To: design
Subject: kick-off, passive hand prosthesis, left, medium

Orthopaedic workshops fit forearm prostheses for people who have lost a hand. Many of their clients want a hand that looks natural under a cosmetic glove and still holds a bag, a bottle or a handlebar. They don't want a harness, a motor or anything to charge. We will make a passive hand with fingers that close on an object and keep their grip.

What the workshops and wearers ask:
- The wearer closes it on an object without the other hand. Fingers settle on uneven things. The grip stays when the effort ends.
- One push of at most 40 N ends a normal grip, with any bag set down first. The hand then opens by itself, whichever way it is held.
- It carries a 10 kg bag on a handle of 15 to 22 mm.
- It survives 60 N near the thumb's tip, 100 N on the palm and 60 N on whatever releases the grip.
- The thumb can be set over at least 70 degrees, from facing the fingers to lying flat for a sleeve. The prosthetist can adjust how stiffly it moves.
- At most 190 mm from wrist face to fingertip, 95 mm across the knuckles, and 250 g without glove.
- It screws into the usual wrist unit, thread M12 x 1.5.
- -10 to 40 °C; 100,000 grips or five years.
- A broken finger can be replaced without scrapping the hand.

We expect to sell 150 of this size and side a year; other sizes will follow. Works cost should stay under 600 euros without glove.

We are a small prosthetics maker with a fitting bench and outside suppliers. There is no money for tooling that serves only one size, and one fitter has three hours for each hand.

**Design reasoning**

**What the hand has to bear**

The bag weighs 10 x 9.81 = 98 N. It hangs on curled fingers, whose linkage has short arms, so the pull inside the hand is much larger. I size the works for 780 N in the four finger links together. With the forearm level, the bag also bends the wrist.

**1. Closing: the wearer's push tilts the hand**

Fingers with friction joints, set one by one, would be simplest. With the fingers bent square, the bag asks 98 N x 39 mm / 4 = about 1 N m of friction at each knuckle. The other hand would also have to set every finger. That loses.

Instead the hand turns on a wrist axle. Pushing the palm or thumb against the object tilts it back by up to 34 degrees. A palm bar, pivoted 26 mm from the axle on the fixed wrist base, then draws the finger links about 15 mm toward the wrist. The wrist face slopes to clear the forearm.

**2. Holding: a ratchet with two pawls**

At the closed fist the bar's pull has an arm of about 23 mm: 780 N x 23 mm = 18 N m. A friction brake at 22 mm radius would need 18 000 / 22 / 0.15 = 5,450 N of clamping. A toothed sector needs none.

- Eight teeth, 0.9 mm deep, stand 4.5 degrees apart. Two pawls set half a pitch apart hold every 2.25 degrees, up to 33. One pawl with half the pitch would need teeth about 0.45 mm deep, with half the bite.
- One pawl, 2.28 mm thick, takes 18 000 / 21.5 = about 830 N. On the tooth that is 830 / (0.9 x 2.28) = 400 MPa, beyond aluminium. Sector and pawls are hardened 420 stainless. With the forearm level and the palm down, the bag itself adds about 98 N x 97 mm = 9.5 N m, so teeth and pawls must be worked out for that too.
- A 3 mm pin in an arc slot of the sector ends the tilt both ways, so overload there passes by the pawls.
- A flush, hinged button presses a see-saw lever that lifts both pawls.

**3. Keeping the grip between teeth**

When the push ends, the wrist falls back to the last tooth. One step moves the bar 26 x 0.039 = 1.0 mm, enough to slacken a grip on something hard. So the slider that pulls the fingers can lag behind the palm bars by 1.4 mm against two springs. They pull 57 N together at rest and 101 N when stretched. In the loaded fist this travel is used up, and the bag hangs on the slider's pin, not on the springs.

**4. Sharing the pull**

A rigid crossbar would stop all four fingers when the first one touches. Two balance bars, swinging 18 degrees each way, share the pull within each pair. There is no third bar between the pairs, so they don't trade travel.

**5. Fingers that bend, then curl**

Each finger is a four-bar: first segment, tip, pad bar and a thin steel cross link. A light spring keeps the tip straight until the first segment meets the object or its stop; then the tip curls up to 55 degrees. The knuckles stand about 20 mm apart, which leaves about 9 mm of shell between notches 11.4 mm wide and keeps the hand at 84 mm across. The knuckle pins are M2.5 shank screws, so a finger can come off.

**6. A shell that doesn't fold**

The links pull the knuckles toward the wrist below an open shell. Two ribs, 2.5 mm thick, run beside the button from the knuckle bar, one to the wrist boss and one to the thumb's fork. The lock plates lie on the axle and in two sockets of the shell.

**7. A thumb that stays put**

The thumb turns 80 degrees on an M4 screw. Plain washers would lose their clamping as nylon creeps and warms. Four disc springs give about 1000 N when pressed down by 0.6 mm, so 0.1 mm of creep costs only about a sixth. With a friction coefficient of 0.3, two faces give 2 x 0.3 x 1000 N x 4.3 mm = 2.6 N m. At mid-setting the 60 N push asks 60 N x 35 mm = 2.1 N m. A 3 mm key reaches the screw between index and middle finger.

**8. Opening by itself**

One spring of 0.6 mm music wire pulls the slider toward the fingers. It has 35 coils. Fitted, it gives 2 N of initial tension + 0.44 N/mm x 5.2 mm = 4.3 N, or 101 N mm about the wrist. I order it with this as the least pull, not the mean. Palm up, I estimate 55 N mm of weight and 27 of friction against it. With 37 coils it would give 2 N + 0.42 N/mm x 4 mm = 3.7 N, or 87 N mm, and only 5 would be left. The spring's room under the lock allows hardly a wider coil.

**9. Wrist**

The stud is turned from 303 stainless and pinned into an aluminium base. With the forearm level the bag hangs some 105 mm ahead of its 9 mm spigot: 98 x 105 / 71.6 mm³ = 144 MPa. Soft 303 yields at about 190 MPa, but the spigot's sharp shoulder raises the peak; a radius there and its fatigue must be worked out. The 4 mm axle has a straight knurl at one end, because a plain press fit in nylon would slacken with warmth and creep.

**Making it for 600 euros without moulds**

The hand has 20 different nylon pieces. At an assumed 4,000 euros a mould, spread over five years and 750 hands, tooling would cost 107 euros a hand, and again for each size. Powder-printed PA12 needs none and allows the hollow thumb and curved links.

- PA12, powder-printed, any pin holes sized in a jig: shell, cover (smoothed and dyed), button, thumb, first segments, tips, pad bars, forked links.
- 6061 aluminium, laser-cut and anodised: lock plates and palm bars, both 2.28 mm; the slider, 6.35 mm, is also slit. The wrist base is milled.
- 420 stainless, laser-cut and hardened: sector and release lever from one 4.76 mm plate; pawls.
- Hard 301 strip, laser-cut: balance bars, 1.52 mm; cross links, 0.91 mm.
- Turned: stud, bronze bushes, two grooved pins.
- Coiled to order: nine springs.
- Bought: dowels, knurled pins, axle, knuckle screws, thumb screw with its nut, washers and disc springs, pawl washer, label.

There are no cables or hoses.

**Building and servicing**

1. Stick the label in the shell; fit the thumb with its washers, nut, disc springs and screw.
2. On the bench, press four dowels into one lock plate. Add sector, lever, button, springs and the pawls with a washer between them, then press on the second plate.
3. Press the bushes into the base, pin the stud in it, slide it over the lock and pin the sector.
4. Add palm bars, slider with balance bars, and the overtravel springs.
5. Swing these works into the shell's sockets, press the axle through and hook on the return spring.
6. Fit the fingers: middle, ring, index, little. Each gets its forked link, then first segment with tip, cross link, knuckle screw, spring and pad bar.
7. Snap on the palm cover.

To change a finger, press the cover's four catches in with a blade, drive out the fork pin and unscrew the knuckle pin. An inner finger's screw passes through the outer finger's notch, so the outer one comes off first.

**Check against the brief**

- Closing without the other hand, holding: met in layout; holds every 2.25 degrees.
- Uneven objects: met within each pair, not between pairs. A third bar would cure that, but needs a new slider and more room; is sharing within pairs enough for you?
- Release at 40 N or less: to be tested. I estimate 12 to 34 N, depending on where the button is pressed.
- Opens in any position: to be tested. Palm up, I estimate a margin of 101 - 55 - 27 = 19 N mm. This leaves out the glove, whose weight and stiffness must be measured and may call for a stronger spring. Each 10 g more shell, some 50 mm ahead of the axle, takes 0.098 N x 50 mm = 5 N mm of the margin, so this sum must be done again with the thicker shell's weight.
- 10 kg: not met yet; to be tested once changed. Ribs and rims reach an estimated 20 MPa, and 22 at two corners, against about 21 that nylon bears for long. At 780 N the ring finger's link takes 233 N if both pairs pull alike; nothing ensures that, so the worst split has to be worked out. The links' rear pins are 8 mm long, in link ends 8.6 mm high, which makes 233 / (2 x 6.1) = 19 MPa; 6 mm pins would press the nylon with 233 / (2 x 4.1) = 28 MPa. Ribs, rims and corners need more thickness, to be worked out, and add weight. The pawls' noses also bend; they and the link ends, still close to 21 MPa, need a proof load.
- Handles of 15 to 22 mm: not met yet; to be tested once changed. Under load the tips uncurl, and the glove's friction must keep the handle. A slip drops the bag, so knuckle stops and pad bars must be reset until the loaded tips hook both handle sizes without friction. This has to be worked out and may loosen the grip on thin things. It also changes the links' pull, so the 780 N must be worked out anew before pins, shell and pawls are settled.
- 60 N on the thumb: to be tested. A push square to the swivel has an arm of up to 67 mm, 4.0 N m, and the thumb slips toward its stop. The stop's nylon must be worked out for at least the remaining 4.0 - 2.6 = 1.4 N m.
- 100 N on the palm, 60 N on the button: to be tested. The cover is 3.4 mm thick beside the thumb's opening, and the lock plates stop the button.
- Thumb setting: met, 80 degrees where 70 are asked, adjustable.
- Length and width: met, about 173 mm of 190 and 84 mm of 95.
- Mass: estimated at 200 to 220 g before the shell is thickened; weigh the first hand.
- M12 x 1.5: met.
- -10 to 40 °C, 100,000 grips: to be tested.
- Finger replacement: met in layout; how well a fork pin holds in the nylon after refitting is to be tested.
- 600 euros: not costed. Printing without moulds, shared plate thicknesses and bought pins serve it.
- Three hours: to be tested; the bench-built lock serves it.
- No tooling for one size: met for moulds, open for the simple drilling jigs. They must be made to serve other sizes too, or would you pay for them?
- Pinch: open. Against the opposed thumb it locks at only about 5 N, by estimate. Is that enough for you? More would need stronger overtravel springs and a harder push, to be worked out.
- Bottle, handlebar, natural look under a glove: not shown; wearers must try the first hand.

The model that follows has neither the thicker shell nor the reset hook yet. It can't be released until the shell and the fingers' hook are put right, because a bag could fall.

design.py (build123d, millimetres) builds the pieces and their assembly, and ends with product, the parts list, where each made piece names the folder of its shop programs. Its other words: bodies: what moves as one, the first standing still; joins: how the copies of a body hold; joints: a tree, each at 0 in the pose drawn; stops: copies that meet at the end of a range; loops: pins that close a linkage; followers: pushed along until they touch; springs: their two ends; order: each copy with the way it comes from, and how far; show: about six seconds of the product at work; stands: false if it is held, hung or bolted down; mounted: what a wall, door or bench holds; part_of: the larger machine; carries: the load of its use; yearly: how many are made in a year; spec: the ratings, loads, sizes and flows of such a product; tools: tool points with their payload. Part 1 of 2:

FILE: design.py
"""Passive adjustable hand prosthesis, left, size medium: tilting the wrist back closes four adaptive fingers, and a ratchet keeps the grip."""
import functools
import math
from bisect import bisect
from itertools import accumulate
from typing import NamedTuple

from build123d import *


# The hand's frame: origin where the stud's axis leaves the wrist face, +x toward the forearm, +y to the thumb, +z out of the back.
STUD_HEIGHT = 50  # the hand is carried by its stud; z = 0 lies at the thumb's tip

# Pins and fits
PIN, KNUCKLE_PIN, PIN_3, AXLE = 2, 2.5, 3, 4
RUN = 0.1  # play of a pin in a drilled running hole
SNUG = 0.05  # the same in the steel links, whose play would let a loaded fist sag
CLOSE = 0.03  # play of a pin in a reamed hole
LOOSE = 0.2  # play of a pin in a laser-cut slot
ROCKING = 0.35  # the same in the balance bars, where the links' pins also rock
TIGHT = 0.02  # interference of a pin's plain part in a reamed hole
PILOT = 0.01  # pin holes in nylon are printed well under size, then drilled or reamed; they are drawn only this much under
PRESSED, RUNNING = -TIGHT - PILOT, RUN - PILOT
LEAD_IN = 0.3
SIDE = 0.2  # room on each side of a tongue
TOUCH = 0.02

# Skin of shell and cover: station from the wrist face, y0, y1, z0, z1, fullness (back, palm), height of the widest line
SKIN = [(0, -24.5, 25, -18, 17, (2.7, 2.3), 2), (5, -27, 28, -21.3, 19, (2.7, 2.3), 3), (14, -28, 29, -20.8, 20.5, (2.7, 2.3), 4),
        (30, -30.5, 31.5, -17.3, 21.5, (2.8, 2.6), 6), (50, -35, 34.5, -13, 22, (2.8, 3), 8), (70, -39, 38, -8.5, 21.5, (2.8, 3.3), 9.5),
        (86, -42, 42, -5.5, 20.5, (2.6, 3.3), 10.5), (95, -39.5, 40, -4, 19.8, (2.7, 3.3), 11), (107, -35, 36, -3, 18.5, (2.7, 3.3), 11)]
WALL_BACK, WALL_SIDE, WALL_PALM, WALL_END, WALL_RIM = 2.5, 2, 2, 1.6, 1.2
PALM_PAD = {50: 3.4}  # station: wall, where the cover is pushed beside the thumb's opening
FACE_SLOPE, FACE_FADE = 0.2, 30  # the wrist face leans, to clear the forearm when the hand tilts back
RIDGE_DEPTH, RIDGE_FROM, RIDGE_TO, BACK_TILT = 0.9, 25, 85, 0.025
SEAM = [(10, 0), (-3, 2), (-19, 5.6), (-33, 7.6), (-58, 9), (-68, 9), (-82, 5), (-115, 0)]
SEAM_GAP, COVER_ROUND = 0.1, 0.8
COVER_EDGE = [(-59, -44), (-64.5, -35), (-71, -26), (-78.5, -6), (-77.5, 15), (-72, 29), (-65, 43)]
THUMB_OPENING = [(-16.5, 45), (-16.5, 30), (-16.5, 21), (-17.5, 13), (-22, 9.5), (-32, 9), (-43, 9.5), (-50, 14), (-52, 22), (-53, 32), (-53, 45)]
STUD_SLOT, STUD_SLOT_FOOT = 14.8, -7.5
SCALLOP = [(-21, 26.4), (-12, 24.8), (-3, 22.8), (-11, 27.2)]
SCALLOP_FLOOR = 9.5
CATCHES = [(-7.3, -23.4, 2.9), (-7.3, 24.2, 2.9), (-44, -29.6, 8.4), (-58, 31.8, 9)]  # x, face, height of the seam
CATCH_WIDTH, CATCH_THICK, CATCH_FOOT, CATCH_ROOT, CATCH_LEDGE, CATCH_RISE, BARB = 6, 1.1, 2, 7.5, 2.5, 4.8, 0.6
COVER_LIPS, SHELL_LIPS = [(-30, -20.5, -1), (-61, -56, -1)], [(-19.5, -13, -1), (-39, -31, -1), (-55, -49, -1), (-67, -63, 1)]  # from x, to x, side
LIP_HIGH, LIP_WALLS = 2.5, (1.1, 1.75)  # a lip's faces lie so many walls inside the skin
LABEL, LABEL_AT, LABEL_TILT = (28, 11, 0.1), (-52, -22.2, 15.7), 20
# Two ribs beside the button carry the links' pull from the knuckle bar to the wrist boss and the thumb's fork
RIB_Y, RIB_THICK, RIB_FRONT, RIB_FOOT = 16.5, 2.5, -88, 9
RIBS = {-1: [(RIB_FRONT, 11.8), (-70, RIB_FOOT), (-45, RIB_FOOT), (-17, 11)],
        1: [(RIB_FRONT, 13.6), (-82, 13.6), (-67.5, RIB_FOOT), (-55, RIB_FOOT), (-44, 10.5), (-36, 10.5)]}  # side: lower edge, clear of the closed forks and the thumb's washers
GUSSET, GUSSET_WIDTH = [(-36, 11.6), (-44, 11.8), (-62, 19)], 8  # it spreads the push on the thumb from the fork into the rib

# Wrist
WRIST, WRIST_RANGE, LAST_LOCK, AXLE_LENGTH = (-14.5, 12), 34, 33, 40  # the fist is shut at the last tooth, and the links' play gives the last degree
BASE_WIDTH, BASE_EARS, BASE_STEP, BASE_REAR, BASE_BOSS, BASE_EAR_R = 12, 17, 4.2, -7, 3.2, 4.9
EAR_SLOT, EAR_SLOT_FLOOR, BASE_SLOT, BASE_SLOT_END = 10.3, 6.3, 4.9, -20.7
BUSH_D, BUSH_LENGTH, FLANGE_D, FLANGE, BOSS_R, BOSS_FLARE = 6, 3.2, 8, 0.8, 5.2, 3.5
BUSH_BORE, BOSS_Y = AXLE + 0.07, BASE_EARS / 2 + FLANGE + SIDE
STUD_D, STUD_PITCH, STUD_END, STUD_CHAMFER = 12, 1.5, 15.5, 1  # M12 x 1.5, the stud of a prosthetic wrist unit
COLLAR_D, COLLAR_FROM, COLLAR_TO = 14, 2.5, 4
RELIEF_D, RELIEF = 9.8, 2
SHANK_D, SHANK_FLATS, STUD_BORE, STUD_BORE_DEPTH = 11.5, 9.4, 5, 12
SPIGOT_D, SPIGOT_END, SPIGOT_BORE, STUD_PIN_X = 9, -19, 13, -14

# Lock: angles about the wrist axle count from the fingers' direction toward the palm
SECTOR_THICK, TOOTH_TIP, TOOTH_ROOT, HUB = 4.76, 22, 21.1, 9
TEETH, TOOTH_PITCH, FIRST_TOOTH = 8, 4.5, 25.5
TOOTH_RAMP, TOOTH_LAND = 3.3, 0.6  # the rest of the pitch leans the locking face 14 degrees, nearly square to the pawl, so that it lifts under load
SECTOR_PIN, STOP_R, STOP_ANGLE = (-24.3, -2.5), 16.3, 24
STOP_BOSS = 1.5 * PIN_3  # radius of the lock plate round the stop pin, which takes the wrist's overload
PAWL_AT, PAWL_THICK, PAWL_HUB, PAWL_Y = (-40.5, 10), 2.28, 3.2, 1.4
TAIL, TAIL_UNDER, TAIL_HIGH, LIP = 8.6, 0.2, 2, (2, 0.7)
LAST_TOOTH = FIRST_TOOTH - (TEETH - 1) * TOOTH_PITCH
PAWL_TIPS = {"long": LAST_TOOTH + LAST_LOCK, "short": LAST_TOOTH + LAST_LOCK - TOOTH_PITCH / 2}
PAWL_SPRING_X, PAWL_RANGE = -45.4, 11.5  # a pawl clears the teeth at 5.6
LEVER_AT, LEVER_HUB, LEVER_WIDTH, LEVER_RANGE = (-53, 12.2), 2.2, 4.76, 14
CROWN_AT, CROWN_R, LEVER_KNEE, LEVER_TOE, TOE_R = (-59.4, 11.7), 3, (-52, 9.3), (-48.2, 9.25), 0.9
PLATE_THICK, LOCK_WIDTH, PLATE_FOOT, PLATE_TOP = 2.28, 10, 2.2, 18
PLATE_TIP, PLATE_TIP_R, PLATE_Y = (-76, 15.8), 2, (LOCK_WIDTH - PLATE_THICK) / 2

# Button
BUTTON_X, BUTTON_SIZE, BUTTON_GAP = -53.7, (26.6, 22.8), 0.7
BUTTON_HINGE, BUTTON_UNDER, BUTTON_RANGE = (-64.7, 15.5), 19.6, 14
EAR_WIDTH, EAR_REACH = 2, 11.6
TAB_X, TAB_WIDTH, TAB_REACH, TAB_TOP, TAB_THICK = -51, 5, 13.4, 18.8, 1.5
BUTTON_HOLE, BUTTON_HOLE_AT = (3.2, 4.2), (-51.3, -6)

# Palm bar, slider and balance bars: distances run along the bar from its pivot
BAR_AT, BAR_ANGLE, BAR_LENGTH = (-26, -11.6), 16, 41
CHEEK_IN, CHEEK_THICK, CHEEK_HIGH, CHEEK_BOSS, CHEEK_END = 6.2, 2.28, 7, 2.9, 29.3
ANCHOR_PIN, REAR_PIN, OVERTRAVEL = 8.5, 14.2, 1.4  # the closed fist takes up the whole overtravel at the last tooth, so a load hangs on metal and not on the springs
SPRING_Y, GROOVED_PIN_LENGTH, GROOVE_D, GROOVE = 12, 28, 2.4, 1.5
GUIDE_AT, GUIDE_PIN, GUIDE_STROKE, GUIDE_BOSS = (-60.3, 6.3), 2.5, 16.8, 2.6
# The slider's sizes run back from the balance bars' pivots
SLIDER_THICK, SLIDER_END, STEM, NOTCH, NOTCH_FROM = 6.35, 29.5, 12, 5.6, 14.2
BEAM_FRONT, BEAM_REAR, PRONG, NOSE, SLIT, SLIT_FLOOR = 6.1, 11.4, 4.8, 4, 1.8, 3.45
BALANCE_Y, BALANCE_THICK, BALANCE_WIDTH, BALANCE_SLOT, BALANCE_RANGE = 14.6, 1.52, 5, (5.1, 8.5), 18
NOSE_FROM, RETURN_HOLE, EYE_HOLE, RETURN_WAY = 3, 5.3, 1.6, 149.5  # the return spring runs under the lock and over the closed forks; its loop is centred on the nose's tip
LOOP_REACH, LOOP_SLOT, RETURN_ROOM = 3.3, 2, 0.4  # its loops beyond the coils, the front loop's slot in the knuckle bar, and the room round the spring there
SECTOR_HOLES = {WRIST: AXLE + 0.04, SECTOR_PIN: PIN_3 + 0.02}
BASE_HOLES = [(WRIST, BUSH_D - 0.03), (BAR_AT, PIN_3 + CLOSE), *((centre, PIN_3 - TIGHT) for centre in (SECTOR_PIN, (STUD_PIN_X, 0)))]


class Finger(NamedTuple):
    knuckle: tuple
    splay: float
    pitch: float
    roll: float
    length: float  # knuckle to middle joint
    width: float
    tip: float  # middle joint to fingertip
    drop: float  # of the fingertip's middle, under the first segment's line
    drift: float
    fork_angle: float  # of the cross link, under the first segment's line
    pad_pin: tuple  # from the middle joint
    link_y: float
    waist: float  # of the forked link
    bend: float  # the knuckle meets its stop here, and the rest of the stroke curls the tip


FINGERS = {
    "Little": Finger((-86.7, -31, 12), -9.5, 7.5, 7, 38.8, 14.8, 36.5, 14, 0.5, 49, (2.6, -5.7), -22.6, 10.5, 47),
    "Ring": Finger((-93.5, -10.6, 14), -4.5, 6.5, 2, 39.5, 15.6, 39.5, 15.5, -0.4, 58, (2.6, -5.8), -9.2, 5.8, 50),
    "Middle": Finger((-95.5, 9.5, 15.3), 0, 6.5, -1, 39, 16, 40.5, 15.5, -2, 58, (1.5, -6), 8.2, 6.6, 60),
    "Index": Finger((-90.3, 30, 14.6), 5.5, 8.5, -4.5, 40, 16.6, 40, 14, 0.3, 59, (1.2, -6.1), 21.6, 12, 57),
}
MIDDLE_RANGE, CURL_TURN = 55, 28  # the cross link turns so much further while the tip curls
KNUCKLE_TONGUE, KNUCKLE_R, MIDDLE_TONGUE, FORK_TONGUE = 11, 5.7, 5.5, 7.6
KNUCKLE_HUB, LEDGE = 3.3, (155, 205)  # a ledge in each notch, between these angles, stops the finger both ways
MIDDLE_HUB, MIDDLE_NOSE, NOSE_ANGLES = 2.6, 4.8, (12, 30)  # the first segment's nose lies on a ledge in the tip
KNUCKLE_PIN_LENGTH, KNUCKLE_PITCH, KNUCKLE_THREAD, KNUCKLE_CORE = 20, 0.45, 4, 2.1  # the knuckle pins screw in, so that a finger can be changed
KNUCKLE_PIN_TIP, SHOULDER = KNUCKLE_TONGUE / 2 + SIDE + KNUCKLE_THREAD, 7.6
OUTER_LUG = [(4.5, 4.2), (8, 4.1), (10, 3.6), (16, 2.6)]  # how far out, radius: short enough for the inner pins to pass
TIP_WIDTH, PAD_WIDTH, FORK_WIDTH, FORK_R, LINK_END = 14.4, 14.8, 16.4, 4.2, (5.4, 8.6)
JAW_REACH, JAW_FLARE, JAW_ROUND = 4.6, (11, 5), 1.2  # a link rocks further one way on its balance bar than the other
TIP_FULL, HEEL_FULL = 2.35, 3.4  # fullness of the tip's oval, and of its back at the heel, where the cheeks grip the middle joint's pin
CROSS_LINK, CROSS_THICK, CROSS_R, CROSS_SLOT = 12, 0.91, 2.4, 1.3
HOOK_R, HOOK_ANGLE, HOOK_HOLE, FINGER_SPRING_RISE, CHANNEL, POST = 6.3, 25, 1.2, 9, 3.6, 1.6

# Thumb: root, lean, turn and rake place its outer shape
THUMB_AT, THUMB_LEAN, THUMB_TURN, THUMB_RAKE = (-27, 27.1, -8.6), (5, 4), 56, 38
THUMB = [(-3, -8.2, 8.2, -8.8, 9.4), (6, -10.3, 10.3, -11.4, 9.6), (20, -11.7, 11.8, -14.6, 6), (34, -10.5, 10.5, -16.3, 1.6),
         (50, -8.6, 8.9, -14.7, 2.4), (68, -7.3, 8.2, -10.8, 6.3), (92, -7.3, 8.2, -7.2, 7)]
THUMB_WINDOWS = {-1: [(19, -15.6), (18.4, -8.6), (12.5, -6), (6, -6.4), (6, -10.4), (14, -14)], 1: [(10, -0.8), (10.8, -3.8), (14.6, -10.2), (16.6, -9), (15.6, -4.4), (13.4, -0.8)]}
THUMB_WALL = 2.8
SCOOP_AT, SCOOP_TILT, SCOOP_LENGTH, SCOOP_SWING = (-30, -6.7), 12, 3.2, -55
THUMB_STEP, THUMB_STEP_DEPTH = (2.5, -2), 1.1  # the shoulder across the back of its root

# Its swivel lies inside the palm and points at the gap between index and middle finger, where the key comes in
SWIVEL_AT, SWIVEL_LEAN, THUMB_RANGE = (-27.5, 21, 3.6), (0.6, 6), (-35, 45)
HUB_R, HUB_LENGTH, LUG_FRONT, LUG_REAR, NUT_BLOCK = 6, 13, 10, -9.5, -14.5
NECK_ANGLE, NECK_HALF, DOG_R, DOG_SPAN, DOG_ANGLE = 236, 5.2, 9.5, 30, 55  # the saddle stops the dog when the thumb is opposed, and the neck when it lies flat
NECK = [(3, -6.2, 6.2, -4.9, 4.9), (11, -6.6, 10, -5, 5), (21, -0.5, 13, -6, 6)]
SCREW_D, SCREW_LENGTH, NUT_AF, NUT_HEX, NUT_HIGH, SCREW_HOLE, KEY_WAY = 4, 30, 7, 3.2, 5, 4.3, 4
FRICTION_WASHER, WIDE_WASHER = (12, 4.3, 0.5), (12, 4.3, 1)
DISC_SPRING, DISC_FITTED = (12, 4.2, 0.6), 0.7  # 1 high when free; two nested pairs, back to back, give about 1000 N and 0.6 of travel


class Coil(NamedTuple):
    wire: float
    outer: float
    coils: int
    free: float
    fitted: float
    ends: str = "hooks"


COILS = {
    "Return spring": Coil(0.6, 5, 35, 28.3, 33.5),  # drawn with its two loops, which lie over the centre in one plane; the lengths run to the middle of their wire. Wound with 2 N of initial tension, and ordered with 4.3 N as the least pull when fitted
    "Overtravel spring": Coil(1.1, 6.5, 6, 10.9, 12.7),  # each hook reaches 2.7 further, round the pin's groove: 7.7 of coils, and 16.3 inside the hooks when free
    "Finger spring": Coil(0.4, 3, 31, 17.2, 22.2),
    "Pawl spring": Coil(0.2, 2.4, 8, 10.8, 8.3, "closed"),
}
MUSIC_WIRE = ("Return spring", "Overtravel spring")  # blackened and oiled, as stainless hooks would open; the light springs are stainless
CROSS_PIN = ANCHOR_PIN + COILS["Overtravel spring"].fitted + PIN_3


def polar(centre, radius, angle):
    return (centre[0] + radius * math.cos(math.radians(angle)), centre[1] + radius * math.sin(math.radians(angle)))


def turned(point, centre, angle):
    x, z = point[0] - centre[0], point[1] - centre[1]
    return polar(centre, math.hypot(x, z), math.degrees(math.atan2(z, x)) + angle)


def heading(a, b):
    return math.degrees(math.atan2(b[1] - a[1], b[0] - a[0]))


def on_wrist(radius, angle):
    return polar(WRIST, radius, 180 + angle)


def on_bar(along, up=0):
    return polar(polar(BAR_AT, along, 180 - BAR_ANGLE), up, 90 - BAR_ANGLE)


def ease(t):
    t = min(max(t, 0), 1)
    return t * t * (3 - 2 * t)


def at_y(point, y=0):
    return Vector(point[0], y, point[1])


def sides(y):
    """Side-view planes to the left and right."""
    return Plane.XZ.offset(y), Plane.XZ.offset(-y)


def disc(centre, diameter, mode=Mode.ADD):
    with Locations(centre):
        Circle(diameter / 2, mode=mode)


def shape(*corners, mode=Mode.ADD):
    turn = sum(a[0] * b[1] - b[0] * a[1] for a, b in zip(corners, corners[1:] + corners[:1]))
    Polygon(*(corners if turn > 0 else corners[::-1]), align=None, mode=mode)


def box(a, b, mode=Mode.ADD):
    shape(a, (b[0], a[1]), b, (a[0], b[1]), mode=mode)


def arm(a, ra, b, rb, mode=Mode.ADD):
    """Two circles and the web between their tangents."""
    way, spread = heading(a, b), math.degrees(math.acos((ra - rb) / math.dist(a, b)))
    shape(polar(a, ra, way - spread), polar(b, rb, way - spread), polar(b, rb, way + spread), polar(a, ra, way + spread), mode=mode)
    disc(a, 2 * ra, mode)
    disc(b, 2 * rb, mode)


def wedge(radius, start, end):
    a, middle, b = (polar((0, 0), radius, angle) for angle in (start, (start + end) / 2, end))
    add(Face(Wire([Edge.make_three_point_arc(a, middle, b), Edge.make_line(b, (0, 0)), Edge.make_line((0, 0), a)])))


def cross_holes(diameter, *centres, reach=50):
    with BuildSketch(Plane.XZ) as holes:
        with Locations(*centres):
            Circle(diameter / 2)
    extrude(holes.sketch, amount=reach, both=True, mode=Mode.SUBTRACT)


def section(row, count, warp, seam):
    """A full-cornered oval across X, as one closed curve."""
    x, y0, y1, z0, z1, full, mid = row
    fine = []
    for k in range(721):
        c, s = math.cos(math.radians(seam + k / 2)), math.sin(math.radians(seam + k / 2))
        n, high = (full[0], z1 - mid) if s > 0 else (full[1], mid - z0)
        r = (abs(c) ** n + abs(s) ** n) ** (-1 / n)
        fine.append(Vector(x, (y0 + y1) / 2 + (y1 - y0) / 2 * r * c, mid + high * r * s))
    run = [0, *accumulate((b - a).length for a, b in zip(fine, fine[1:]))]
    spots = [(bisect(run, s := run[-1] * k / count) - 1, s) for k in range(count)]
    points = [warp(fine[i] + (fine[i + 1] - fine[i]) * ((s - run[i]) / (run[i + 1] - run[i]))) for i, s in spots]
    return Wire([Edge.make_spline(points, periodic=True, parameters=list(range(count + 1)))])


def curve(rows, steps):
    """The row at any distance along rows, on curves that never overshoot them."""
    flat = [(*r[:5], *r[5], r[6]) for r in rows]
    rates = [[(v - u) / h for u, v in zip(a, b)] for a, b, h in zip(flat, flat[1:], steps)]
    slopes = [rates[0], *([2 * p * q / (p + q) if p * q > 0 else 0 for p, q in zip(a, b)] for a, b in zip(rates, rates[1:])), rates[-1]]

    def row(s):
        k = 0
        while k < len(steps) - 1 and s > steps[k]:
            s, k = s - steps[k], k + 1
        t, h = s / steps[k], steps[k]
        r = [(1 + 2 * t) * (1 - t) ** 2 * a + t * (1 - t) ** 2 * h * p + t * t * (3 - 2 * t) * b + t * t * (t - 1) * h * q for a, b, p, q in zip(flat[k], flat[k + 1], slopes[k], slopes[k + 1])]
        return (*r[:5], (r[5], r[6]), r[7])
    return row


def body(rows, full=2.4, start=None, end=None, warp=lambda p: p, count=24, sections=22, seam=-90):
    """A smooth solid along X through rows (x, y0, y1, z0, z1[, fullness, widest line]); start and end = (depth, closing in y, closing in z) round that end off."""
    rows = [r if len(r) == 7 else (*r, (full, full), (r[3] + r[4]) / 2) for r in rows]
    first, last = rows[0][0], rows[-1][0]
    row = curve(rows, [b[0] - a[0] for a, b in zip(rows, rows[1:])])

    def closed(x):
        _, y0, y1, z0, z1, n, mid = row(x - first)
        for how, inside in ((start, x - first), (end, last - x)):
            if how and inside < how[0]:
                shut = 1 - math.sqrt(1 - (1 - inside / how[0]) ** 2)
                dy = (y1 - y0) / 2 * shut * how[1]
                y0, y1, z0, z1 = y0 + dy, y1 - dy, z0 + (mid - z0) * shut * how[2], z1 - (z1 - mid) * shut * how[2]
        return (x, y0, y1, z0, z1, n, mid)
    a, b = first + (0.006 * start[0] if start else 0), last - (0.006 * end[0] if end else 0)
    fine = [closed(a + (b - a) * (1 - math.cos(math.pi * k / 300)) / 2) for k in range(301)]
    run = [0, *accumulate(math.hypot(q[0] - p[0], 1.5 * max(abs(v - u) for u, v in zip(p[1:5], q[1:5]))) for p, q in zip(fine, fine[1:]))]
    spots = [(min(bisect(run, s := run[-1] * k / (sections - 1)) - 1, 299), s) for k in range(sections)]
    stations = [fine[i][0] + (fine[i + 1][0] - fine[i][0]) * (s - run[i]) / (run[i + 1] - run[i]) for i, s in spots]
    return Solid.make_loft([section(closed(x), count, warp, seam) for x in stations])


def to_hand(p):
    """From stations to the hand's frame, with the lean of the wrist face."""
    return Vector(-p.X - FACE_SLOPE * p.Z * (1 - ease(p.X / FACE_FADE)), p.Y, p.Z)


def ridged(p):
    """Four shallow ridges run from the knuckles toward the wrist, and the back falls toward the little finger."""
    grown, on_back = ease((p.X - RIDGE_FROM) / (RIDGE_TO - RIDGE_FROM)), ease((p.Z - 11) / 6)
    pitch = 20.6 * (0.5 + 0.5 * min(p.X / RIDGE_TO, 1))
    trough = (1 - abs(math.sin(math.pi * p.Y / pitch))) ** 1.5 * (1 - ease((abs(p.Y) / pitch - 1.3) / 0.3))
    return to_hand(p + Vector(0, 0, grown * on_back * (BACK_TILT * p.Y - RIDGE_DEPTH * trough)))


@functools.cache
def back_skin():
    return body(SKIN, warp=ridged, count=72)


def inset(share):
    """The skin's rows, less that share of the wall; the wall thins to a rim at the wrist face."""
    rows = []
    for x, y0, y1, z0, z1, n, mid in SKIN:
        back, side, palm = (share * w for w in ((WALL_BACK + 0.5 * (x > 60), WALL_SIDE, PALM_PAD.get(x, WALL_PALM)) if x else (WALL_RIM,) * 3))
        rows.append((x or -1, y0 + side, y1 - side, z0 + palm, z1 - back, n, mid))
    return rows


@functools.cache
def room(share=1.0, seam=-90):
    return body(inset(share), warp=to_hand, count=40, seam=seam)


def finger_place(f):
    """The finger's frame: origin in the knuckle, X along the first segment, Y along the pins."""
    return Pos(f.knuckle) * Rot(Z=180 - f.splay) * Rot(Y=f.pitch) * Rot(X=-f.roll)


def fork_pin(f):
    return polar((0, 0), CROSS_LINK, -f.fork_angle)


def pad_pin(f):
    return (f.length + f.pad_pin[0], f.pad_pin[1])


def spring_line(f):
    """The finger spring's two seats: in the cross link's ear and behind the post in the first segment."""
    start = polar(polar((0, 0), HOOK_R, HOOK_ANGLE - f.fork_angle), HOOK_HOLE / 2, FINGER_SPRING_RISE)
    return start, polar(start, COILS["Finger spring"].fitted, FINGER_SPRING_RISE)


def inward(f):
    """The way along the finger's Y in which its pins go in: from the nearer side of the hand."""
    return 1 if f.link_y > 0 else -1


def spot(place, point, y=0):
    return (place * Pos(at_y(point, y))).position


THUMB_PLACE = Pos(THUMB_AT) * Rot(Z=180 + THUMB_LEAN[0]) * Rot(Y=THUMB_LEAN[1]) * Rot(X=-THUMB_TURN)
# The swivel's frame: Z along the screw toward the fingers, X across the hand toward the little finger, Y to the back
SWIVEL = Pos(SWIVEL_AT) * Rot(Z=180 + SWIVEL_LEAN[0]) * Rot(Y=90 - SWIVEL_LEAN[1]) * Rot(Z=90)
FORK_GAP, DISC_PAIR = HUB_LENGTH / 2 + FRICTION_WASHER[2], DISC_FITTED + DISC_SPRING[2]
DISC_SEAT, NUT_SEAT = LUG_FRONT + WIDE_WASHER[2], LUG_REAR - WIDE_WASHER[2]
SCREW_SEAT = DISC_SEAT + 2 * DISC_PAIR
# The slider's frame: origin between the balance bars' pivots, X toward the palm bar's pivot
BALANCE_AT = on_bar(BAR_LENGTH)
SLIDER = Pos(at_y(BALANCE_AT)) * Rot(Y=BAR_ANGLE)
RETURN_COIL = COILS["Return spring"]
LOOP_R = (RETURN_COIL.outer - RETURN_COIL.wire) / 2
RETURN_FROM = polar(on_bar(BAR_LENGTH - NOSE_FROM, (SLIDER_THICK + SLIT) / 4), -LOOP_R, RETURN_WAY)
RETURN_TO = polar(RETURN_FROM, RETURN_COIL.fitted, RETURN_WAY)
STOP_PIN = on_wrist(STOP_R, STOP_ANGLE)
LOCK_PINS = {PAWL_AT: PIN_3, STOP_PIN: PIN_3, LEVER_AT: PIN, BUTTON_HINGE: PIN}
PALM_BAR_PINS = {BAR_AT: PIN_3, on_bar(ANCHOR_PIN): PIN_3, GUIDE_AT: GUIDE_PIN}
SLIDER_PINS = {CROSS_PIN: PIN_3, REAR_PIN: GUIDE_PIN}
LABEL_PLACE = Pos(LABEL_AT) * Rot(X=LABEL_TILT)


def below_seam(lift):
    with BuildPart() as part:
        with BuildSketch(Plane.XZ):
            with BuildLine():
                edge = Spline(*[(x, z + lift) for x, z in SEAM])
                Polyline(edge @ 1, (SEAM[-1][0], -40), (SEAM[0][0], -40), edge @ 0)
            make_face()
        extrude(amount=60, both=True)
    return part.part


def seam_lips(spans, way):
    """Lips that stand inside the wall of one half and reach up (1) or down (-1) into the other; they take the pushes across the seam."""
    with BuildPart() as part:
        for walls, ends in ((0.5, (-way * LIP_HIGH, -way * 2 * SEAM_GAP)), (LIP_WALLS[0], (-way, way * LIP_HIGH))):
            with BuildPart():
                with BuildSketch():
                    for x0, x1, side in spans:
                        box((x0, side * 20), (x1, side * 45))
                extrude(amount=20, both=True)
                add(below_seam(max(ends)), mode=Mode.INTERSECT)
                add(below_seam(min(ends)), mode=Mode.SUBTRACT)
                add(room(walls), mode=Mode.INTERSECT)
        add(room(LIP_WALLS[1]), mode=Mode.SUBTRACT)
    return part.part


def knuckle_line():
    """Stations across the knuckle bar: a point of the pins' line, how far the bar's middle lies ahead of it, and its radius."""
    little, index = ([(spot(finger_place(f), (0, 0), -inward(f) * y), 0, r) for y, r in OUTER_LUG] for f in (FINGERS["Little"], FINGERS["Index"]))
    return [*little[::-1], *((Vector(f.knuckle), 0.9, 5.5) for f in FINGERS.values()), *index]


def before_knuckles():
    """What lies in front of and under the rounded knuckle bar."""
    wires = []
    for k, ahead, r in knuckle_line():
        centre = (k.X - ahead, k.Z)
        top, low = polar(centre, r, 105), polar(centre, r, 300)
        corners = [low, (k.X + 7, k.Z - 3), (k.X + 16, k.Z - 3), (k.X + 16, -20), (-125, -20), (-125, 35), (k.X + 25, 35), polar(top, 28, 15), top]
        wires.append(Wire([Edge.make_three_point_arc(*(at_y(p, k.Y) for p in (top, polar(centre, r, 200), low))),
                           *(Edge.make_line(at_y(a, k.Y), at_y(b, k.Y)) for a, b in zip(corners, corners[1:]))]))
    return Solid.make_loft(wires, ruled=True)


def shell_room():
    """The hollow of the shell, less the knuckle bar, the wrist bosses and the pads that stand on its wall."""
    with BuildPart() as part:
        add(room())
        with BuildSketch():
            line = [(k.X + 8.5, k.Y) for k, _, _ in knuckle_line()]
            shape(*line, (-125, line[-1][1]), (-125, line[0][1]))
        extrude(amount=40, both=True, mode=Mode.SUBTRACT)
        with BuildSketch(*sides(BOSS_Y + 15)):
            arm(WRIST, BOSS_R, (WRIST[0], WRIST[1] + 12), BOSS_R + BOSS_FLARE)
        extrude(amount=15, both=True, mode=Mode.SUBTRACT)
        for x, y, z in CATCHES:
            with Locations((x, y + math.copysign(5, y), z + 8)):
                Box(CATCH_WIDTH + 2, 10, 20, mode=Mode.SUBTRACT)
        with Locations((TAB_X, 0, TAB_TOP + 4)):
            Box(TAB_WIDTH + 2, 2 * TAB_REACH + 1, 8, mode=Mode.SUBTRACT)
        with Locations(LABEL_PLACE * Pos(Y=RIB_THICK / 2)):
            Box(LABEL[0] + 1, LABEL[1] + 0.4 + RIB_THICK, 8, align=(Align.CENTER, Align.CENTER, Align.MIN), mode=Mode.SUBTRACT)
    return part.part


def shell_frame():
    """The ribs, two blocks with the sockets for the lock plates' tips, and the thumb's fork with its gusset, sunk half-way into the wall"""
    with BuildPart() as part:
        x, z = PLATE_TIP
        block = RIB_Y - RETURN_COIL.outer / 2 - RETURN_ROOM
        for side, edge in RIBS.items():
            for end, thick in ((edge[-1][0], RIB_THICK), (x + 1.2, block)):
                with BuildSketch(Plane.XZ.offset(-side * RIB_Y)):
                    shape((RIB_FRONT, 25), *edge, (edge[-1][0], 25))
                    box((RIB_FRONT, 0), (end, 25), Mode.INTERSECT)
                extrude(amount=side * thick)
        with BuildSketch(Plane.XZ.offset(-RIB_Y)):
            shape((GUSSET[0][0], 25), *GUSSET, (GUSSET[-1][0], 25))
        extrude(amount=-GUSSET_WIDTH)
        with BuildSketch(*sides(PLATE_Y - 0.5)):
            r = PLATE_TIP_R + 0.05
            arm((x - SIDE, z), r, (x + 0.6, z), r)
            shape((x + 0.6, z + r), (x + 0.6, z - r), (x + 2, z - r - 0.8), (x + 2, z + r))
        extrude(amount=PLATE_THICK / 2 + 0.5 + RUN, both=True, mode=Mode.SUBTRACT)
        with BuildSketch(Plane(SWIVEL).offset(NUT_BLOCK)):
            Circle(HUB_R)
            shape((-HUB_R, 0), (HUB_R, 0), (DOG_R + 1, 7), (DOG_R + 1, 20), (-HUB_R, 20))
        extrude(amount=LUG_FRONT - NUT_BLOCK)
        add(room(0.5), mode=Mode.INTERSECT)
    return part.part


def make_shell():
    with BuildPart() as part:
        add(back_skin())
        add(shell_room(), mode=Mode.SUBTRACT)
        add(below_seam(0), mode=Mode.SUBTRACT)
        add(before_knuckles(), mode=Mode.SUBTRACT)
        add(shell_frame())
        add(seam_lips(SHELL_LIPS, -1))
        # The gap of the thumb's fork, under the saddle that stops it; the way for the screw and its key, the slots for its washer and nut, and room for the cover
        with BuildSketch(Plane(SWIVEL)):
            Circle(HUB_R + 0.4)
            wedge(DOG_R + 0.5, -20, DOG_ANGLE - THUMB_RANGE[0] + DOG_SPAN / 2 + 0.1)
            flat = NECK_ANGLE - THUMB_RANGE[1]
            lip = polar((0, 0), NECK_HALF + TOUCH, flat - 90)
            shape(lip, polar(lip, 16, flat), (-16, -HUB_R), (HUB_R, -HUB_R))
        extrude(amount=FORK_GAP, both=True, mode=Mode.SUBTRACT)
        with BuildSketch(Plane(SWIVEL).offset(NUT_BLOCK)):
            Circle(SCREW_HOLE / 2)
        extrude(amount=SCREW_SEAT - NUT_BLOCK, mode=Mode.SUBTRACT)
        with BuildSketch(Plane(SWIVEL).offset(SCREW_SEAT)):
            Circle(KEY_WAY / 2)
        extrude(amount=70, mode=Mode.SUBTRACT)
        with BuildSketch(Plane(SWIVEL).offset(LUG_REAR)):
            arm((0, 0), WIDE_WASHER[0] / 2 + SIDE, (0, -HUB_R), WIDE_WASHER[0] / 2 + SIDE)
        extrude(amount=-WIDE_WASHER[2] - SIDE, mode=Mode.SUBTRACT)
        with BuildSketch(Plane(SWIVEL).offset(NUT_SEAT)):
            RegularPolygon(NUT_AF / 2 + 0.15, 6, major_radius=False, rotation=30)
            box((-NUT_AF / 2 - 0.15, 0), (NUT_AF / 2 + 0.15, -HUB_R - 1))
            box((1 - HUB_R, 2.6), (-HUB_R - 1, -HUB_R))
        extrude(amount=-NUT_HIGH - 0.3, mode=Mode.SUBTRACT)
        # Knuckle notches, each with its ledge, the slot for the cross link and the hollow that the fork swings into
        for f in FINGERS.values():
            plane = Plane(finger_place(f) * Rot(X=90))
            wall, closed = -KNUCKLE_R - 0.3, -f.fork_angle - f.bend - CURL_TURN
            with BuildSketch(plane):
                shape((12, 10), (wall, 10), (wall, wall * math.tan(math.radians(LEDGE[0]))), (0, 0), polar((0, 0), 12, LEDGE[1]), (-11, -10), (12, -10))
                Circle(KNUCKLE_HUB + 0.3)
            extrude(amount=KNUCKLE_TONGUE / 2 + SIDE, both=True, mode=Mode.SUBTRACT)
            with BuildSketch(plane):
                arm((0, 0), CROSS_R + 0.3, polar((0, 0), CROSS_LINK, closed), CROSS_R + 0.3)
            extrude(amount=CROSS_SLOT / 2 + SIDE, both=True, mode=Mode.SUBTRACT)
            with BuildSketch(plane):
                arm(polar((0, 0), CROSS_LINK, closed), FORK_R + 0.4, polar((0, 0), CROSS_LINK, closed + 30), FORK_R + 0.4)
            extrude(amount=FORK_WIDTH / 2 + 0.4, both=True, mode=Mode.SUBTRACT)
            # Core hole in the far lug, seat in the near one, and the way for the pin and its driver, which for an inner finger crosses the next notch
            for diameter, start, end in ((KNUCKLE_CORE - PILOT, 0, -KNUCKLE_PIN_TIP - 0.5), (KNUCKLE_PIN + CLOSE - PILOT, 0, 15), (KNUCKLE_PIN + 0.3, KNUCKLE_PIN_LENGTH - KNUCKLE_PIN_TIP, 20)):
                with BuildSketch(plane.offset(inward(f) * start)):
                    Circle(diameter / 2)
                extrude(amount=inward(f) * (end - start), mode=Mode.SUBTRACT)
        # The return spring hangs on a post across a slot in the knuckle bar, and its last coils swing in a recess; both are open to the palm
        loop, r = polar(RETURN_TO, -LOOP_R, RETURN_WAY), RETURN_COIL.outer / 2 + RETURN_ROOM
        with BuildSketch(Plane.XZ):
            arm(loop, r, polar(loop, 10, -90), r)
            disc(polar(RETURN_TO, -(RETURN_COIL.wire + POST) / 2, RETURN_WAY), POST, Mode.SUBTRACT)
        extrude(amount=LOOP_SLOT / 2, both=True, mode=Mode.SUBTRACT)
        with BuildSketch(Plane.XZ) as recess:
            top = polar(loop, r, RETURN_WAY - 90)
            shape(top, polar(top, 2.5, -15), polar(top, 10, -90), polar(top, 10, RETURN_WAY + 90))
            fillet(recess.vertices().sort_by(Axis.Y)[-1], 0.6)
        extrude(amount=r, both=True, mode=Mode.SUBTRACT)
        # Button opening, with the notches for its ears
        with BuildSketch(Plane.XY.offset(PLATE_TOP - 1)):
            with Locations((BUTTON_X, 0)):
                Ellipse(BUTTON_SIZE[0] / 2 + BUTTON_GAP, BUTTON_SIZE[1] / 2 + BUTTON_GAP)
            box((BUTTON_HINGE[0] - EAR_WIDTH / 2 - 0.3, -EAR_REACH - 0.5), (BUTTON_HINGE[0] + EAR_WIDTH / 2 + 1.3, EAR_REACH + 0.5))
        extrude(amount=10, mode=Mode.SUBTRACT)
        # Seats of the wrist axle, reamed in line, between two lead-in bores
        cross_holes(AXLE + PRESSED, WRIST)
        with BuildSketch(*sides(AXLE_LENGTH / 2 + 10)):
            disc(WRIST, AXLE + 0.4)
        extrude(amount=10, both=True, mode=Mode.SUBTRACT)
        # Recesses for the cover's barbs, and the scallop on the thumb's side
        for x, y, z in CATCHES:
            with Locations((x, y, z + CATCH_LEDGE - TOUCH)):
                Box(CATCH_WIDTH + 0.6, 2 * BARB + 0.3, CATCH_RISE - CATCH_LEDGE, align=(Align.CENTER, Align.CENTER, Align.MIN), mode=Mode.SUBTRACT)
        with BuildSketch(Plane.XY.offset(SCALLOP_FLOOR)):
            with BuildLine():
                ThreePointArc(*SCALLOP[:3])
                ThreePointArc(SCALLOP[2], SCALLOP[3], SCALLOP[0])
            make_face()
        extrude(amount=15, mode=Mode.SUBTRACT)
    return part.part


def make_cover():
    face = Plane((0, 0, 0), x_dir=(0, 1, 0), z_dir=(1, 0, FACE_SLOPE))
    with BuildPart() as part:
        add(body(SKIN, warp=to_hand, count=40, seam=90))
        with BuildPart(mode=Mode.SUBTRACT):
            add(room(seam=90))
            split(bisect_by=face.offset(-WALL_END), keep=Keep.BOTTOM)
            for x, y, z in CATCHES:
                with Locations((x, y + math.copysign(5 - CATCH_FOOT - 0.1, y), z - CATCH_ROOT - 2)):
                    Box(CATCH_WIDTH, 10, 4, mode=Mode.SUBTRACT)
        add(below_seam(-SEAM_GAP), mode=Mode.INTERSECT)
        add(seam_lips(COVER_LIPS, 1))
        # The end wall rises inside the shell's rim
        x, y0, y1, z0, z1, n, mid = SKIN[0]
        rim = WALL_RIM + 0.35
        extrude(Face(section((x, y0 + rim, y1 - rim, z0 + rim, z1 - rim, n, mid), 40, to_hand, 90)), amount=WALL_END, dir=-face.z_dir)
        with BuildSketch(Plane.YZ.offset(-8)):
            with Locations((0, STUD_SLOT_FOOT + 20)):
                RectangleRounded(STUD_SLOT, 40, 4)
        extrude(amount=15, mode=Mode.SUBTRACT)
        # Front edge and thumb opening, with rounded rims
        with BuildSketch(Plane.XY.offset(-30)):
            with BuildLine():
                edge = Spline(*COVER_EDGE)
                Polyline(edge @ 1, (-120, 50), (-120, -50), edge @ 0)
            make_face()
            with BuildLine():
                edge = Spline(*THUMB_OPENING)
                Line(edge @ 1, edge @ 0)
            make_face()
        extrude(amount=60, mode=Mode.SUBTRACT)
        fillet([edge for edge in part.edges(Select.LAST) if edge.length > 80], COVER_ROUND)
        # Four tapered snap arms with square barbs; a blade presses them in to take the cover off
        for x, y, z in CATCHES:
            out = math.copysign(1, y)
            with BuildSketch(Plane.YZ.offset(x)):
                corners = [(-0.1, -CATCH_ROOT - 1), (-0.1, CATCH_LEDGE), (BARB, CATCH_LEDGE), (BARB, CATCH_LEDGE + 0.6), (-0.3, CATCH_RISE),
                           (-0.1 - CATCH_THICK, CATCH_RISE), (-0.1 - CATCH_FOOT, -CATCH_ROOT), (-0.1 - CATCH_FOOT, -CATCH_ROOT - 1)]
                shape(*[(y + out * a, z + b) for a, b in corners])
            extrude(amount=CATCH_WIDTH / 2, both=True)
    return part.part


def pawl_lift(kind):
    """How far the pawl stands turned out of a full bite, as it lies on the ramp of a tooth with the hand open."""
    low, high = 0, 15
    for _ in range(30):
        lift = (low + high) / 2
        tip = turned(on_wrist(TOOTH_ROOT, PAWL_TIPS[kind]), PAWL_AT, -lift)
        climbed = min(((FIRST_TOOTH - PAWL_TIPS[kind]) % TOOTH_PITCH + PAWL_TIPS[kind] - heading(WRIST, tip) - 180) / TOOTH_RAMP, 1)
        low, high = (lift, high) if math.dist(tip, WRIST) < TOOTH_ROOT + climbed * (TOOTH_TIP - TOOTH_ROOT) + TOUCH else (low, lift)
    return lift


def pawl_spring_foot(kind):
    reach = PAWL_AT[0] - PAWL_SPRING_X + COILS["Pawl spring"].outer / 2
    lift = math.radians(pawl_lift(kind))
    return PAWL_AT[1] + TAIL_HIGH / math.cos(lift) + reach * math.tan(lift)


def make_button():
    with BuildPart() as part:
        with BuildSketch(Plane.XY.offset(BUTTON_UNDER)):
            with Locations((BUTTON_X, 0)):
                Ellipse(BUTTON_SIZE[0] / 2, BUTTON_SIZE[1] / 2)
        extrude(amount=8)
        add(back_skin(), mode=Mode.INTERSECT)
        # Ears
        with BuildSketch(*sides((LOCK_WIDTH / 2 + 0.3 + EAR_REACH) / 2)):
            disc((BUTTON_HINGE[0], BUTTON_UNDER), EAR_WIDTH)
        extrude(amount=(EAR_REACH - LOCK_WIDTH / 2 - 0.3) / 2, both=True)
        # Keel with the hinge eye and the flat that presses the release lever's crown
        with BuildSketch(Plane.XZ):
            (x, z), flat = BUTTON_HINGE, CROWN_AT[1] + CROWN_R + TOUCH
            disc(BUTTON_HINGE, 5)
            shape((x - 1.8, BUTTON_UNDER + 1), (x - 1.8, z), (x, flat), (CROWN_AT[0] + 2.2, flat), (CROWN_AT[0] + 3.4, BUTTON_UNDER - 2), (PAWL_SPRING_X - 2, BUTTON_UNDER), (PAWL_SPRING_X - 2, BUTTON_UNDER + 1))
            disc(BUTTON_HINGE, PIN + CLOSE - PILOT, Mode.SUBTRACT)
        extrude(amount=LEVER_WIDTH / 2, both=True)
        # Two tabs reach under the shell and keep the button flush
        with BuildSketch(Plane.YZ.offset(TAB_X)):
            rim, top = BUTTON_SIZE[1] / 2 - 1, TAB_TOP - TOUCH
            for s in (1, -1):
                shape(*[(s * y, z) for y, z in ((rim - 2, BUTTON_UNDER + 0.5), (rim, BUTTON_UNDER + 0.5), (rim, top), (TAB_REACH, top), (TAB_REACH, top - TAB_THICK), (rim - 2, top - TAB_THICK))])
        extrude(amount=TAB_WIDTH / 2, both=True)
        for kind, y in (("long", -PAWL_Y), ("short", PAWL_Y)):
            with BuildSketch(Plane.XY.offset(pawl_spring_foot(kind) + COILS["Pawl spring"].fitted)):
                disc((PAWL_SPRING_X, y), COILS["Pawl spring"].outer + 0.4)
            extrude(amount=-5, mode=Mode.SUBTRACT)
        with BuildSketch(Plane.XY.offset(TAB_TOP - 2)):
            with Locations(BUTTON_HOLE_AT):
                Ellipse(BUTTON_HOLE[0] / 2, BUTTON_HOLE[1] / 2)
        extrude(amount=8, mode=Mode.SUBTRACT)
    return part.part


def make_release_lever():
    """A see-saw: the button presses its crown, and its toe lifts both pawls' tails."""
    with BuildPart() as part:
        with BuildSketch():
            disc(CROWN_AT, 2 * CROWN_R)
            front, root = polar(CROWN_AT, 2, 150), polar(LEVER_AT, LEVER_HUB - 0.2, 225)
            shape(front, (front[0], 20), (LEVER_AT[0], 20), root, mode=Mode.INTERSECT)
            shape(root, polar(LEVER_AT, LEVER_HUB - 0.2, 145), polar(CROWN_AT, CROWN_R - 0.1, 35), front)
            arm(LEVER_AT, LEVER_HUB, LEVER_KNEE, 1.1)
            arm(LEVER_KNEE, 1.1, LEVER_TOE, TOE_R)
            disc(LEVER_AT, PIN + RUN, Mode.SUBTRACT)
        extrude(amount=LEVER_WIDTH)
    return part.part


def make_pawl(kind):
    """Flat, with its pivot at the origin, in full bite."""
    angle = PAWL_TIPS[kind]
    tip = tuple(a - b for a, b in zip(on_wrist(TOOTH_ROOT, angle), PAWL_AT))
    with BuildPart() as part:
        with BuildSketch():
            shape(tip, polar(tip, 2.2, 132 + angle), polar((0, 0), PAWL_HUB - 0.2, angle - 15), (0, 0), polar((0, 0), PAWL_HUB - 0.2, 250), polar(tip, 2.6, 193 + angle))
            Circle(PAWL_HUB)
            box((-TAIL, TAIL_UNDER), (0, TAIL_HIGH))
            box((-TAIL, TAIL_UNDER), (LIP[0] - TAIL, TAIL_HIGH + LIP[1]))  # the spring sits between this lip and the hub
            Circle((PIN_3 + RUN) / 2, mode=Mode.SUBTRACT)
        extrude(amount=PAWL_THICK)
    return part.part

def make_sector():
    with BuildPart() as part:
        with BuildSketch():
            teeth = [p for k in range(-1, TEETH - 1) for a in [FIRST_TOOTH - k * TOOTH_PITCH]
                     for p in (on_wrist(TOOTH_ROOT, a), on_wrist(TOOTH_TIP, a - TOOTH_RAMP), on_wrist(TOOTH_TIP, a - TOOTH_RAMP - TOOTH_LAND))]
            heel = (BASE_SLOT_END - 0.4, EAR_SLOT_FLOOR + 0.4)
            shape(*teeth, on_wrist(TOOTH_ROOT, LAST_TOOTH), on_wrist(TOOTH_ROOT + 0.2, LAST_TOOTH - 5), on_wrist(TOOTH_ROOT, LAST_TOOTH - 11), on_wrist(15.5, -24.5),
                  polar(WRIST, HUB / 2 - 0.1, 90), polar(WRIST, HUB / 2 - 0.1, 270), heel, (heel[0], SECTOR_PIN[1]), polar(SECTOR_PIN, BASE_BOSS - 0.2, 245))
            disc(WRIST, HUB)
            disc(SECTOR_PIN, 2 * BASE_BOSS + 0.2)
            # The stop pin runs in this arc, so that overload passes by the pawls
            ends = (STOP_ANGLE - 0.8, STOP_ANGLE - WRIST_RANGE / 2, STOP_ANGLE - WRIST_RANGE + 0.8)
            SlotArc(Edge.make_three_point_arc(*(on_wrist(STOP_R, a) for a in ends)), PIN_3 + 0.5, mode=Mode.SUBTRACT)
            for centre, diameter in SECTOR_HOLES.items():
                disc(centre, diameter, Mode.SUBTRACT)
        extrude(amount=SECTOR_THICK)
    return part.part


def make_lock_plate():
    """Two of them hold the lock's pins and guide the palm bar; they lie on the wrist axle and in two sockets of the shell. The upper edge stops the button."""
    pressed = [turned((x, BUTTON_UNDER - TOUCH), BUTTON_HINGE, -BUTTON_RANGE) for x in (-58.5, -40)]
    (x, z), r = PLATE_TIP, PLATE_TIP_R
    with BuildPart() as part:
        with BuildSketch() as outline:
            shape(polar(WRIST, HUB / 2 - 0.1, 90), *pressed[::-1], (pressed[0][0] - 1, PLATE_TOP), (BUTTON_HINGE[0], PLATE_TOP), (x, z + r - 0.3), (x, z - r + 0.6), (x + 3.5, z - r + 0.6),
                  (GUIDE_AT[0] - 3, PLATE_FOOT), (STOP_PIN[0], PLATE_FOOT), (STOP_PIN[0], EAR_SLOT_FLOOR + 0.8), polar(WRIST, HUB / 2 - 0.1, 270))
            disc(STOP_PIN, 2 * STOP_BOSS)
            fillet([v for v in outline.vertices() if PLATE_FOOT - TOUCH < v.Y < EAR_SLOT_FLOOR + 1], 2.5)
            disc(WRIST, HUB)
            disc(PLATE_TIP, 2 * r)
            with Locations((GUIDE_AT[0] + GUIDE_STROKE / 2, GUIDE_AT[1])):
                SlotCenterToCenter(GUIDE_STROKE + 0.4, GUIDE_PIN + LOOSE, mode=Mode.SUBTRACT)
            disc(WRIST, AXLE + CLOSE, Mode.SUBTRACT)
            for centre, pin in LOCK_PINS.items():
                disc(centre, pin - TIGHT, Mode.SUBTRACT)
        extrude(amount=PLATE_THICK)
    return part.part


def base_outline():
    rounds = [((BASE_REAR - 2, 8), 2), ((BASE_REAR - 2, -4.5), 2), (BAR_AT, BASE_BOSS), (SECTOR_PIN, BASE_BOSS), (WRIST, BASE_EAR_R)]
    with BuildSketch() as outline:
        shape(*(centre for centre, _ in rounds))
        for a, b in zip(rounds, rounds[1:] + rounds[:1]):
            arm(*a, *b)
    return outline.sketch


def make_base():
    """The lock plates lie between its ears, the sector in its narrow slot, and the palm bars beside its lower part."""
    with BuildPart() as part:
        extrude(Plane.XZ * base_outline(), amount=BASE_EARS / 2, both=True)
        with BuildSketch(Plane.YZ):
            box((-EAR_SLOT / 2, EAR_SLOT_FLOOR), (EAR_SLOT / 2, 20))
            for s in (1, -1):
                box((s * BASE_WIDTH / 2, BASE_STEP), (s * BASE_EARS, -20))
        extrude(amount=-35, mode=Mode.SUBTRACT)
        with BuildSketch(Plane.XZ):
            box((-35, -20), (BASE_SLOT_END, 20))
        extrude(amount=BASE_SLOT / 2, both=True, mode=Mode.SUBTRACT)
        for centre, diameter in BASE_HOLES:
            width = BASE_EARS if centre == WRIST else BASE_WIDTH
            with Locations(Plane.XZ.offset(width / 2) * Pos(centre), Plane.XZ.offset(-width / 2) * Pos(centre) * Rot(X=180)):
                CounterSinkHole(diameter / 2, diameter / 2 + LEAD_IN, width, 90)
        with Locations(Plane.YZ.offset(BASE_REAR)):
            CounterSinkHole(SPIGOT_D / 2, SPIGOT_D / 2 + LEAD_IN, SPIGOT_BORE, 90)
        with Locations(Plane.YZ.offset(BASE_REAR - SPIGOT_BORE) * Rot(X=180)):
            Cone(SPIGOT_D / 2 - 0.1, 0, 0.3 * SPIGOT_D, align=(Align.CENTER, Align.CENTER, Align.MIN), mode=Mode.SUBTRACT)
    return part.part


def make_stud():
    """Along Z, which is the hand's x."""
    with BuildPart() as part:
        with BuildSketch(Plane.XZ):
            r, c = (SPIGOT_D - 0.02) / 2, STUD_CHAMFER
            shape((0, SPIGOT_END), (r - 0.5, SPIGOT_END), (r, SPIGOT_END + 0.5), (r, BASE_REAR), (SHANK_D / 2, BASE_REAR), (SHANK_D / 2, COLLAR_FROM), (COLLAR_D / 2, COLLAR_FROM),
                  (COLLAR_D / 2, COLLAR_TO), (RELIEF_D / 2, COLLAR_TO), (RELIEF_D / 2, COLLAR_TO + RELIEF), (STUD_D / 2, COLLAR_TO + RELIEF), (STUD_D / 2, STUD_END - c), (STUD_D / 2 - c, STUD_END),
                  (STUD_BORE / 2 + 0.5, STUD_END), (STUD_BORE / 2, STUD_END - 0.5), (STUD_BORE / 2, STUD_END - STUD_BORE_DEPTH), (0, STUD_END - STUD_BORE_DEPTH - 1.5))
        revolve(axis=Axis.Z)
        with BuildSketch(Plane.XY.offset(BASE_REAR)):
            Rectangle(20, 20)
            Rectangle(SHANK_FLATS, SHANK_FLATS, mode=Mode.SUBTRACT)
        extrude(amount=COLLAR_FROM - BASE_REAR, mode=Mode.SUBTRACT)
        cross_holes(PIN_3, (0, STUD_PIN_X))
    return part.part


def make_bush():
    """It is pressed into an ear of the base, and its flange runs against the shell's boss"""
    with BuildPart() as part:
        with BuildSketch(Plane.XZ):
            r, end = BUSH_BORE / 2, FLANGE + BUSH_LENGTH
            shape((r + LEAD_IN, 0), (FLANGE_D / 2, 0), (FLANGE_D / 2, FLANGE), (BUSH_D / 2, FLANGE), (BUSH_D / 2, end - LEAD_IN), (BUSH_D / 2 - LEAD_IN, end),
                  (r + LEAD_IN, end), (r, end - LEAD_IN), (r, LEAD_IN))
        revolve(axis=Axis.Z)
    return part.part


def make_grooved_pin():
    """The springs' hooks lie in the grooves beside the palm bars, and keep the pin from walking"""
    with BuildPart() as part:
        Cylinder(PIN_3 / 2, GROOVED_PIN_LENGTH)
        chamfer(part.edges().filter_by(GeomType.CIRCLE), LEAD_IN)
        with BuildSketch(Plane.XZ):
            with Locations((PIN_3 / 2, SPRING_Y), (PIN_3 / 2, -SPRING_Y)):
                Rectangle(PIN_3 - GROOVE_D, GROOVE)
        revolve(axis=Axis.Z, mode=Mode.SUBTRACT)
    return part.part


def make_palm_bar():
    """One of a pair, with slots for the slider's two pins and an arm that carries the guide pin over the slider's beam."""
    half, over = CHEEK_HIGH / 2, SLIDER_THICK / 2 + 0.5
    with BuildPart() as part:
        with BuildSketch():
            arm(BAR_AT, CHEEK_BOSS, on_bar(ANCHOR_PIN), half)
            shape(on_bar(ANCHOR_PIN, -half), on_bar(CHEEK_END - 1.5, -half), on_bar(CHEEK_END, 1.5 - half), on_bar(CHEEK_END, over), polar(GUIDE_AT, GUIDE_BOSS - 0.1, 245),
                  polar(GUIDE_AT, GUIDE_BOSS - 0.1, 55), on_bar(REAR_PIN + 3, half), on_bar(ANCHOR_PIN, half))
            disc(GUIDE_AT, 2 * GUIDE_BOSS)
            for centre, pin in PALM_BAR_PINS.items():
                disc(centre, pin - TIGHT, Mode.SUBTRACT)
            arm(on_bar(CROSS_PIN + RUN), PIN_3 / 2 + RUN, on_bar(CROSS_PIN + OVERTRAVEL - RUN), PIN_3 / 2 + RUN, Mode.SUBTRACT)
            arm(on_bar(REAR_PIN - RUN), GUIDE_PIN / 2 + RUN, on_bar(REAR_PIN + OVERTRAVEL + RUN), GUIDE_PIN / 2 + RUN, Mode.SUBTRACT)
        extrude(amount=CHEEK_THICK)
    return part.part


def make_slider():
    """A T of plate: two legs beside the sector, a beam with a slit prong for each balance bar, and a nose for the return spring."""
    inside, outside = BALANCE_Y - PRONG / 2, BALANCE_Y + PRONG / 2
    with BuildPart() as part:
        with BuildSketch() as outline:
            half = [(NOSE_FROM, NOSE / 2), (BEAM_FRONT, NOSE / 2), (BEAM_FRONT, inside), (-PRONG / 2 - 0.4, inside), (-PRONG / 2 - 0.4, outside), (SLIT_FLOOR + 0.6, outside),
                    (BEAM_FRONT + 0.6, BALANCE_Y), (BEAM_REAR, inside), (BEAM_REAR, STEM / 2), (SLIDER_END, STEM / 2), (SLIDER_END, NOTCH / 2), (NOTCH_FROM, NOTCH / 2)]
            shape(*half, *[(x, -y) for x, y in half[::-1]])
            fillet([v for v in outline.vertices() if v.X < NOSE_FROM + 0.1 or abs(v.X - NOTCH_FROM) < 0.1], 1.8)
            fillet([v for v in outline.vertices() if abs(v.X - BEAM_FRONT) < 0.1], 0.8)
            with Locations((0, BALANCE_Y), (0, -BALANCE_Y)):
                Circle((PIN - TIGHT) / 2, mode=Mode.SUBTRACT)
            disc((RETURN_HOLE, 0), EYE_HOLE, Mode.SUBTRACT)
        extrude(amount=SLIDER_THICK / 2, both=True)
        with BuildSketch():
            box((-5, -20), (SLIT_FLOOR, 20))
            box((0, -NOSE), (RETURN_HOLE, NOSE))  # the spring's loop leaves its hole through the slit
        extrude(amount=SLIT / 2, both=True, mode=Mode.SUBTRACT)
        for distance, pin in SLIDER_PINS.items():
            cross_holes(pin - TIGHT, (BAR_LENGTH - distance, 0))
    return part.part


def make_balance_bar():
    with BuildPart() as part:
        with BuildSketch():
            SlotCenterToCenter(2 * BALANCE_SLOT[1], BALANCE_WIDTH, rotation=90)
            with Locations((0, sum(BALANCE_SLOT) / 2), (0, -sum(BALANCE_SLOT) / 2)):
                SlotCenterToCenter(BALANCE_SLOT[1] - BALANCE_SLOT[0], PIN + ROCKING, rotation=90, mode=Mode.SUBTRACT)
            Circle((PIN + SNUG) / 2, mode=Mode.SUBTRACT)
        extrude(amount=BALANCE_THICK)
    return part.part


def make_cross_link():
    ear = polar((0, 0), HOOK_R, HOOK_ANGLE)
    with BuildPart() as part:
        with BuildSketch():
            arm((0, 0), CROSS_R, (CROSS_LINK, 0), CROSS_R)
            arm((ear[0], 0), 2.2, ear, 1.5)
            disc((0, 0), KNUCKLE_PIN + SNUG, Mode.SUBTRACT)
            disc((CROSS_LINK, 0), PIN + SNUG, Mode.SUBTRACT)
            disc(ear, HOOK_HOLE, Mode.SUBTRACT)
        extrude(amount=CROSS_THICK)
    return part.part


def tip_heel(f, joint=(0, 0), turn=0, grow=0, mode=Mode.ADD):
    """Side view of the tip segment's cheeks, round the middle joint and the pad's pin."""
    arm(joint, 4.2 + grow, turned((joint[0] + f.pad_pin[0], joint[1] + f.pad_pin[1]), joint, -turn), 3.4 + grow, mode)
